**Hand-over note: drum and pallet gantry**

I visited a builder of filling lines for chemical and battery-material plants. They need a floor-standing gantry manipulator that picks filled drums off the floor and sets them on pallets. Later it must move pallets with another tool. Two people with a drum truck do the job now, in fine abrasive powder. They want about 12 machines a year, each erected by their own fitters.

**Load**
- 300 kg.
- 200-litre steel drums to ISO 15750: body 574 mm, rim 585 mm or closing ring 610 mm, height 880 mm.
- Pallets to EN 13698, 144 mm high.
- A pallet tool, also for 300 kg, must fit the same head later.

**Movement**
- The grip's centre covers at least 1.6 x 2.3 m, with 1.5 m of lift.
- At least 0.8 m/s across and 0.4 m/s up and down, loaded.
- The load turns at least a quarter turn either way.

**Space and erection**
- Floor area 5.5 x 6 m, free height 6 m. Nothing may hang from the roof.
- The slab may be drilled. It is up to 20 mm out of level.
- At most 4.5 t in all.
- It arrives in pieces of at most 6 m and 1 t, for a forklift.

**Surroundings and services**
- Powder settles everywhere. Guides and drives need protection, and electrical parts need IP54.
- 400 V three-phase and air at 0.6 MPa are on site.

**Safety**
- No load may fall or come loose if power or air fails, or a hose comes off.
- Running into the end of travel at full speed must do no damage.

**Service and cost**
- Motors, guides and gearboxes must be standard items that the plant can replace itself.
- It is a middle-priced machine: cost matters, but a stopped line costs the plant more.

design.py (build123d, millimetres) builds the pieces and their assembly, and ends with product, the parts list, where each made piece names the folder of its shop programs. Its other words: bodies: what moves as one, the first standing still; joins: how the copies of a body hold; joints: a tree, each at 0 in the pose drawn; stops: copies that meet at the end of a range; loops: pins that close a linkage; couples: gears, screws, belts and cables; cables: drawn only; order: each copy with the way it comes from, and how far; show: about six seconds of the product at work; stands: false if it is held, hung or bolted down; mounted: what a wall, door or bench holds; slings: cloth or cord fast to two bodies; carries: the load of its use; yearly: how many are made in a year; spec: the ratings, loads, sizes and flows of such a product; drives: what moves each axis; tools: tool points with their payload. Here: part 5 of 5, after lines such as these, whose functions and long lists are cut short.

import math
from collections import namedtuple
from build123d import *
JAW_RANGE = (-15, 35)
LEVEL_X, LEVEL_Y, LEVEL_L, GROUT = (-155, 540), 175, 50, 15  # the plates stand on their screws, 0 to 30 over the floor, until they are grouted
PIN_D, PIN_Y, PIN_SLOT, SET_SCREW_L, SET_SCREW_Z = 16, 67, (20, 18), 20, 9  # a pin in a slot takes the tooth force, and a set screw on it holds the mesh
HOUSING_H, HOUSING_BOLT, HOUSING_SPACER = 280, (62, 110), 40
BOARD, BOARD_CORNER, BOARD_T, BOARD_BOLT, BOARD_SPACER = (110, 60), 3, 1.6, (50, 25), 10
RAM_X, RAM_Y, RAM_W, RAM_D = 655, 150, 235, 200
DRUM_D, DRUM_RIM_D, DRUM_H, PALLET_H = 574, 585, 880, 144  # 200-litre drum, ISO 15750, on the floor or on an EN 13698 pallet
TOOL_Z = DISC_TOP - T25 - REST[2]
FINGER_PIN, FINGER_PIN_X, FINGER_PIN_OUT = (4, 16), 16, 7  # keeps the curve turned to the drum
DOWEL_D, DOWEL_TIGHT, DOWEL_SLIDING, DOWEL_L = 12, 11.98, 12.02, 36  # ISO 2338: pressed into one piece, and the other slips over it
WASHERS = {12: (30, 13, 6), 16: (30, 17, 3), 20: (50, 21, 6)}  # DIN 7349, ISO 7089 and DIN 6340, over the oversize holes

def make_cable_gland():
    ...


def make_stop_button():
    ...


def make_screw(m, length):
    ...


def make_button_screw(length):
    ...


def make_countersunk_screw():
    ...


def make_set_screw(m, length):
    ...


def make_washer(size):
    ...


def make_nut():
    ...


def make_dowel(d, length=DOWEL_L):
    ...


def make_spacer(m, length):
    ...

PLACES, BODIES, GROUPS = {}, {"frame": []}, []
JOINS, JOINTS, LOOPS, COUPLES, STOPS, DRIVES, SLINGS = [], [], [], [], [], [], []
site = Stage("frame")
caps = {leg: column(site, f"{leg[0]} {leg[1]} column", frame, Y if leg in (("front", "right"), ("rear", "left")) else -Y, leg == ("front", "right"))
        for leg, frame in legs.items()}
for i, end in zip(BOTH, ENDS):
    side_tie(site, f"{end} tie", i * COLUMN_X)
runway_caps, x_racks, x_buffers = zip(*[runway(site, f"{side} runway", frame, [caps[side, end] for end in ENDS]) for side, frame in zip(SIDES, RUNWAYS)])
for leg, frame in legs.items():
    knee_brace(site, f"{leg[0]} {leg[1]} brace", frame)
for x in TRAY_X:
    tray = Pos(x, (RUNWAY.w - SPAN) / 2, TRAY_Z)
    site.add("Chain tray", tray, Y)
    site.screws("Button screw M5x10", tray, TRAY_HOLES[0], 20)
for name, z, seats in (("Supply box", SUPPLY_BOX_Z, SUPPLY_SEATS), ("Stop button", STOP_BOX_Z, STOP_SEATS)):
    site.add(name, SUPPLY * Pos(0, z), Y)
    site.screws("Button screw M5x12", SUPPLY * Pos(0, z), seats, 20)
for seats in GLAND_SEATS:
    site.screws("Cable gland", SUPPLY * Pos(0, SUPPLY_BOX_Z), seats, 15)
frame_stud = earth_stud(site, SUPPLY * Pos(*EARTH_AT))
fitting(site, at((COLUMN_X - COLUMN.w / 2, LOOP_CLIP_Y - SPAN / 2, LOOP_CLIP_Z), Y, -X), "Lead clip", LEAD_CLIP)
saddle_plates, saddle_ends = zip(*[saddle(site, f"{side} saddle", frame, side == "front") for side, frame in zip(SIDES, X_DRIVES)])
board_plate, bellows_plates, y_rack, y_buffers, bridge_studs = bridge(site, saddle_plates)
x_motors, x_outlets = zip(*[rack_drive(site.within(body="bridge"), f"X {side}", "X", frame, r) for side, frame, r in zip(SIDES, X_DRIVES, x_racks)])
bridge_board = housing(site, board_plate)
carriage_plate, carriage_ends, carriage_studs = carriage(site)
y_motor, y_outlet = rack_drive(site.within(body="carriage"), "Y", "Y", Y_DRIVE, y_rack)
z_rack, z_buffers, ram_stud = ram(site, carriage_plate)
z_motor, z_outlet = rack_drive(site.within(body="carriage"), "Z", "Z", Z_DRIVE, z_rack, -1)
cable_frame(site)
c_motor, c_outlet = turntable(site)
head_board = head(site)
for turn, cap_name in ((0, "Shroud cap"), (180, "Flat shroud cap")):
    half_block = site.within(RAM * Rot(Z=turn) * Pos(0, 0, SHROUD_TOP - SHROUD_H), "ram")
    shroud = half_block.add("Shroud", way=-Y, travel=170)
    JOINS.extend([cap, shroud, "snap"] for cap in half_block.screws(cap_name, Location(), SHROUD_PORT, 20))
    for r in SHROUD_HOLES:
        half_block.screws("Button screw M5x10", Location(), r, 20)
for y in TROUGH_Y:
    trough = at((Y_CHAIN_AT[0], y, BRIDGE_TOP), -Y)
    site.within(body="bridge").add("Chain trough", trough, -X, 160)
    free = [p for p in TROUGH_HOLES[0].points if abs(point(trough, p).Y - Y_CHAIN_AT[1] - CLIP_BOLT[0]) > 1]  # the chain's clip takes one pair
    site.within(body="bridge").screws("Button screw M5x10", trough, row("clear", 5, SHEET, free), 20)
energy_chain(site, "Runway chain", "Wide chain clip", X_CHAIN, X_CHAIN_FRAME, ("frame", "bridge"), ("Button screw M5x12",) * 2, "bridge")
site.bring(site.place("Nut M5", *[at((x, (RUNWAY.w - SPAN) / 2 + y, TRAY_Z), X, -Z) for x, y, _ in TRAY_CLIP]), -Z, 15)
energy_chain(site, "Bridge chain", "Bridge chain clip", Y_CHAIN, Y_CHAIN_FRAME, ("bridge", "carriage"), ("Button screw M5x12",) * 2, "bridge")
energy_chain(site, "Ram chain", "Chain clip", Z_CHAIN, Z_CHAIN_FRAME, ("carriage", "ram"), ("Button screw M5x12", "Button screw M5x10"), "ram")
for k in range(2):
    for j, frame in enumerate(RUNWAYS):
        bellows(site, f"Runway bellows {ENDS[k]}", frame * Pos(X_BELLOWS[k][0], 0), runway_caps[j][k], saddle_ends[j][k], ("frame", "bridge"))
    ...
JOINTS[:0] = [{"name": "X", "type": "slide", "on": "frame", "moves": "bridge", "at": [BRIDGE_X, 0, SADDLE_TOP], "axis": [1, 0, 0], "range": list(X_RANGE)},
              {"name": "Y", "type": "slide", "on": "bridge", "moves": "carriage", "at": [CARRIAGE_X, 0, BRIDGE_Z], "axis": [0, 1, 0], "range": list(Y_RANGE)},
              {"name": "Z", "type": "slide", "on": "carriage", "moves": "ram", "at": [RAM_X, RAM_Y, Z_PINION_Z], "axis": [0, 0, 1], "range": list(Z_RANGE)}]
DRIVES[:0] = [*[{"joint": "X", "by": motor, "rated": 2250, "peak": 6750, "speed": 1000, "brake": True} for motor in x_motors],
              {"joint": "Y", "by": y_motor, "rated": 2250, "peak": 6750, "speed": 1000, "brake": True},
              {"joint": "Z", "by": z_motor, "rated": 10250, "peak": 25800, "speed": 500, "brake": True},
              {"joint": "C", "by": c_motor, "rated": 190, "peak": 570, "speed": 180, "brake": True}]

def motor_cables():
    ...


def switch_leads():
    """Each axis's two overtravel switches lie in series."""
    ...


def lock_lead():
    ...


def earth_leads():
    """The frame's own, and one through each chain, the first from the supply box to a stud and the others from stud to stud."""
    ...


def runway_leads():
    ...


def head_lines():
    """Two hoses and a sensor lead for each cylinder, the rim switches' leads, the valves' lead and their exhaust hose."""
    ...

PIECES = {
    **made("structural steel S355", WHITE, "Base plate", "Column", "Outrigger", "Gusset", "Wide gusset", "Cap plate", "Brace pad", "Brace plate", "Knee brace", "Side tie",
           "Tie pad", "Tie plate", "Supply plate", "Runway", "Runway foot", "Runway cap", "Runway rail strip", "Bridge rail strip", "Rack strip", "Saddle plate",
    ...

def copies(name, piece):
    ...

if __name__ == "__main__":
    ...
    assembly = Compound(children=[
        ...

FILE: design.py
        *copies("Cable gland", make_cable_gland()),  # Cable gland
        *copies("Stop button", make_stop_button()),  # Stop button
        *copies("Board spacer", make_spacer(3, BOARD_SPACER)),  # Board spacer
        *copies("Housing spacer", make_spacer(5, HOUSING_SPACER)),  # Housing spacer
        *copies("Dowel", make_dowel(DOWEL_D)),  # Dowel
        *copies("Setting pin", make_dowel(PIN_D)),  # Setting pin
        *copies("Finger pin", make_dowel(*FINGER_PIN)),  # Finger pin
        *copies("Levelling screw", make_set_screw(20, LEVEL_L)),  # Levelling screw
        *copies("Set screw M10x20", make_set_screw(10, SET_SCREW_L)),  # Set screw M10x20
        *copies("Countersunk screw M16x40", make_countersunk_screw()),  # Countersunk screw M16x40
        *copies("Washer M12", make_washer(WASHERS[12])),  # Washer M12
        *copies("Washer M16", make_washer(WASHERS[16])),  # Washer M16
        *copies("Washer M20", make_washer(WASHERS[20])),  # Washer M20
        *copies("Nut M5", make_nut()),  # Nut M5
        *copies("Button screw M5x10", make_button_screw(10)),  # Button screw M5x10
        *copies("Button screw M5x12", make_button_screw(12)),  # Button screw M5x12
        *copies("Screw M3x6", make_screw(3, 6)),  # Screw M3x6
        *copies("Screw M4x16", make_screw(4, 16)),  # Screw M4x16
        *copies("Screw M5x16", make_screw(5, 16)),  # Screw M5x16
        *copies("Screw M5x20", make_screw(5, 20)),  # Screw M5x20
        *copies("Screw M5x35", make_screw(5, 35)),  # Screw M5x35
        *copies("Screw M6x16", make_screw(6, 16)),  # Screw M6x16
        *copies("Screw M6x20", make_screw(6, 20)),  # Screw M6x20
        *copies("Screw M6x30", make_screw(6, 30)),  # Screw M6x30
        *copies("Screw M6x75", make_screw(6, 75)),  # Screw M6x75
        *copies("Screw M8x10", make_screw(8, 10)),  # Screw M8x10
        *copies("Screw M8x20", make_screw(8, 20)),  # Screw M8x20
        *copies("Screw M8x25", make_screw(8, 25)),  # Screw M8x25
        *copies("Screw M8x35", make_screw(8, 35)),  # Screw M8x35
        *copies("Screw M8x45", make_screw(8, 45)),  # Screw M8x45
        *copies("Screw M8x50", make_screw(8, 50)),  # Screw M8x50
        *copies("Screw M10x30", make_screw(10, 30)),  # Screw M10x30
        *copies("Screw M10x45", make_screw(10, 45)),  # Screw M10x45
        *copies("Screw M10x90", make_screw(10, 90)),  # Screw M10x90
        *copies("Screw M12x35", make_screw(12, 35)),  # Screw M12x35
        *copies("Screw M12x40", make_screw(12, 40)),  # Screw M12x40
        *copies("Screw M12x45", make_screw(12, 45)),  # Screw M12x45
        *copies("Screw M12x50", make_screw(12, 50)),  # Screw M12x50
        *copies("Screw M12x80", make_screw(12, 80)),  # Screw M12x80
        *copies("Screw M16x35", make_screw(16, 35)),  # Screw M16x35
        *copies("Screw M16x40", make_screw(16, 40)),  # Screw M16x40
        *copies("Screw M20x55", make_screw(20, 55)),  # Screw M20x55
    ])
product = {
    "name": "Dust-protected gantry manipulator for pallets and drums",
    "yearly": 12,
    "pieces": PIECES,
    "bodies": BODIES,
    # The welds are MAG fillet welds, stitched along the strips; the housing is TIG welded. Every screw is set with medium threadlocker, but for the earth screws.
    "joins": JOINS,
    "joints": JOINTS,
    "loops": LOOPS,
    "stops": STOPS,
    "couples": COUPLES,
    "slings": SLINGS,
    "drives": DRIVES,
    "tools": [{"on": "Head disc-1", "at": [RAM_X, RAM_Y, TOOL_Z], "payload_kg": 300}],
    # The cabinet stands apart and is left out, with the isolator, the breakers and the 24 V supply; all its lines plug into the supply box.
    # 400 V three-phase, 40 A, by five servo drives with safe torque off. One hybrid cable a motor carries power, earth, the 24 V brake (1 A from the drive's
    #   brake output) and the encoder: X front, X rear and Y 4 x 1.5 mm2 (6 A, 18 peak), Z 4 x 2.5 mm2 (12 A, 30 peak), C 4 x 0.75 mm2 (2 A, 6 peak).
    # Earth: 10 mm2 from the supply box to the frame's own screw, and through the three chains to bridge, carriage and ram; each lug has a screw to itself.
    # 24 V, 5 A, from the cabinet's supply; each distribution board is fused at 1 A, and its lamps are read with the cover off.
    #   Bridge signals: the board in the housing, with the Y switches on input 1, the Z switches on input 2, and the ram lock's coil (0.33 A) and switch
    #     on the valve socket; its other sockets are spare. The lock is let go once the lift stands still, and is drawn back before it moves.
    #     If the mains fail, the brakes drop at once, and a 24 V buffer module in the cabinet holds the lock back for 1 s, until the ram stands.
    #   Head signals: the board in the head, with four cylinder sensors, two rim switches, and the valve block's coil and pressure switch.
    #   X switches: by the splitter on each runway and its trunk, straight to the supply box.
    # Stop button: two channels to the safety relay, which stops the drives, takes their torque off and drops the brakes; the site's fence is wired in with it.
    # Air, 0.6 MPa: one hose through all three chains and the hollow reducer to the valve block, and two from there to each cylinder. The coil opens the
    #   jaws; without current they shut, and without air, or with a hose off, the rod locks keep them so. The exhaust leaves the box by its silencer.
    # Through the rotor all four cylinders resist a drum that pushes one way: 2970 N along X or Y, and twice that with the locks, against 2400 N in a peak stop.
    "cables": motor_cables() + switch_leads() + [lock_lead()] + earth_leads() + runway_leads() + head_lines(),
    "order": GROUPS + site.steps,
    "show": [{"move": {"Z": DRUM_H - TOOL_Z, "C": 0, "jaw 1": JAW_RANGE[1]}, "seconds": 0.9},
             {"move": {"C": 0, "jaw 1": 0}, "seconds": 0.4},
             {"move": {"Z": 0}, "seconds": 0.9},
             {"move": {"X": -1100, "Y": -1000, "C": 90}, "seconds": 1.7},
             {"move": {"Z": DRUM_H + PALLET_H - TOOL_Z}, "seconds": 0.6},
             {"move": {"C": 90, "jaw 1": JAW_RANGE[1]}, "seconds": 0.4},
             {"move": {"Z": 0}, "seconds": 0.6},
             {"move": {"X": 0, "Y": 0, "C": 0}, "seconds": 1.7}],
    "carries": [{"on": [f"Finger-{k}" for k in range(1, 5)], "newtons": 2950}],
    # Each base plate is levelled, grouted and held by six M24 anchors; grout and anchors belong to the floor and are not drawn
    "stands": False,
    "mounted": [f"Base plate-{k}" for k in range(1, 5)],
    "spec": {"grams": 3800000, "volts": 400, "ip": 54},
}
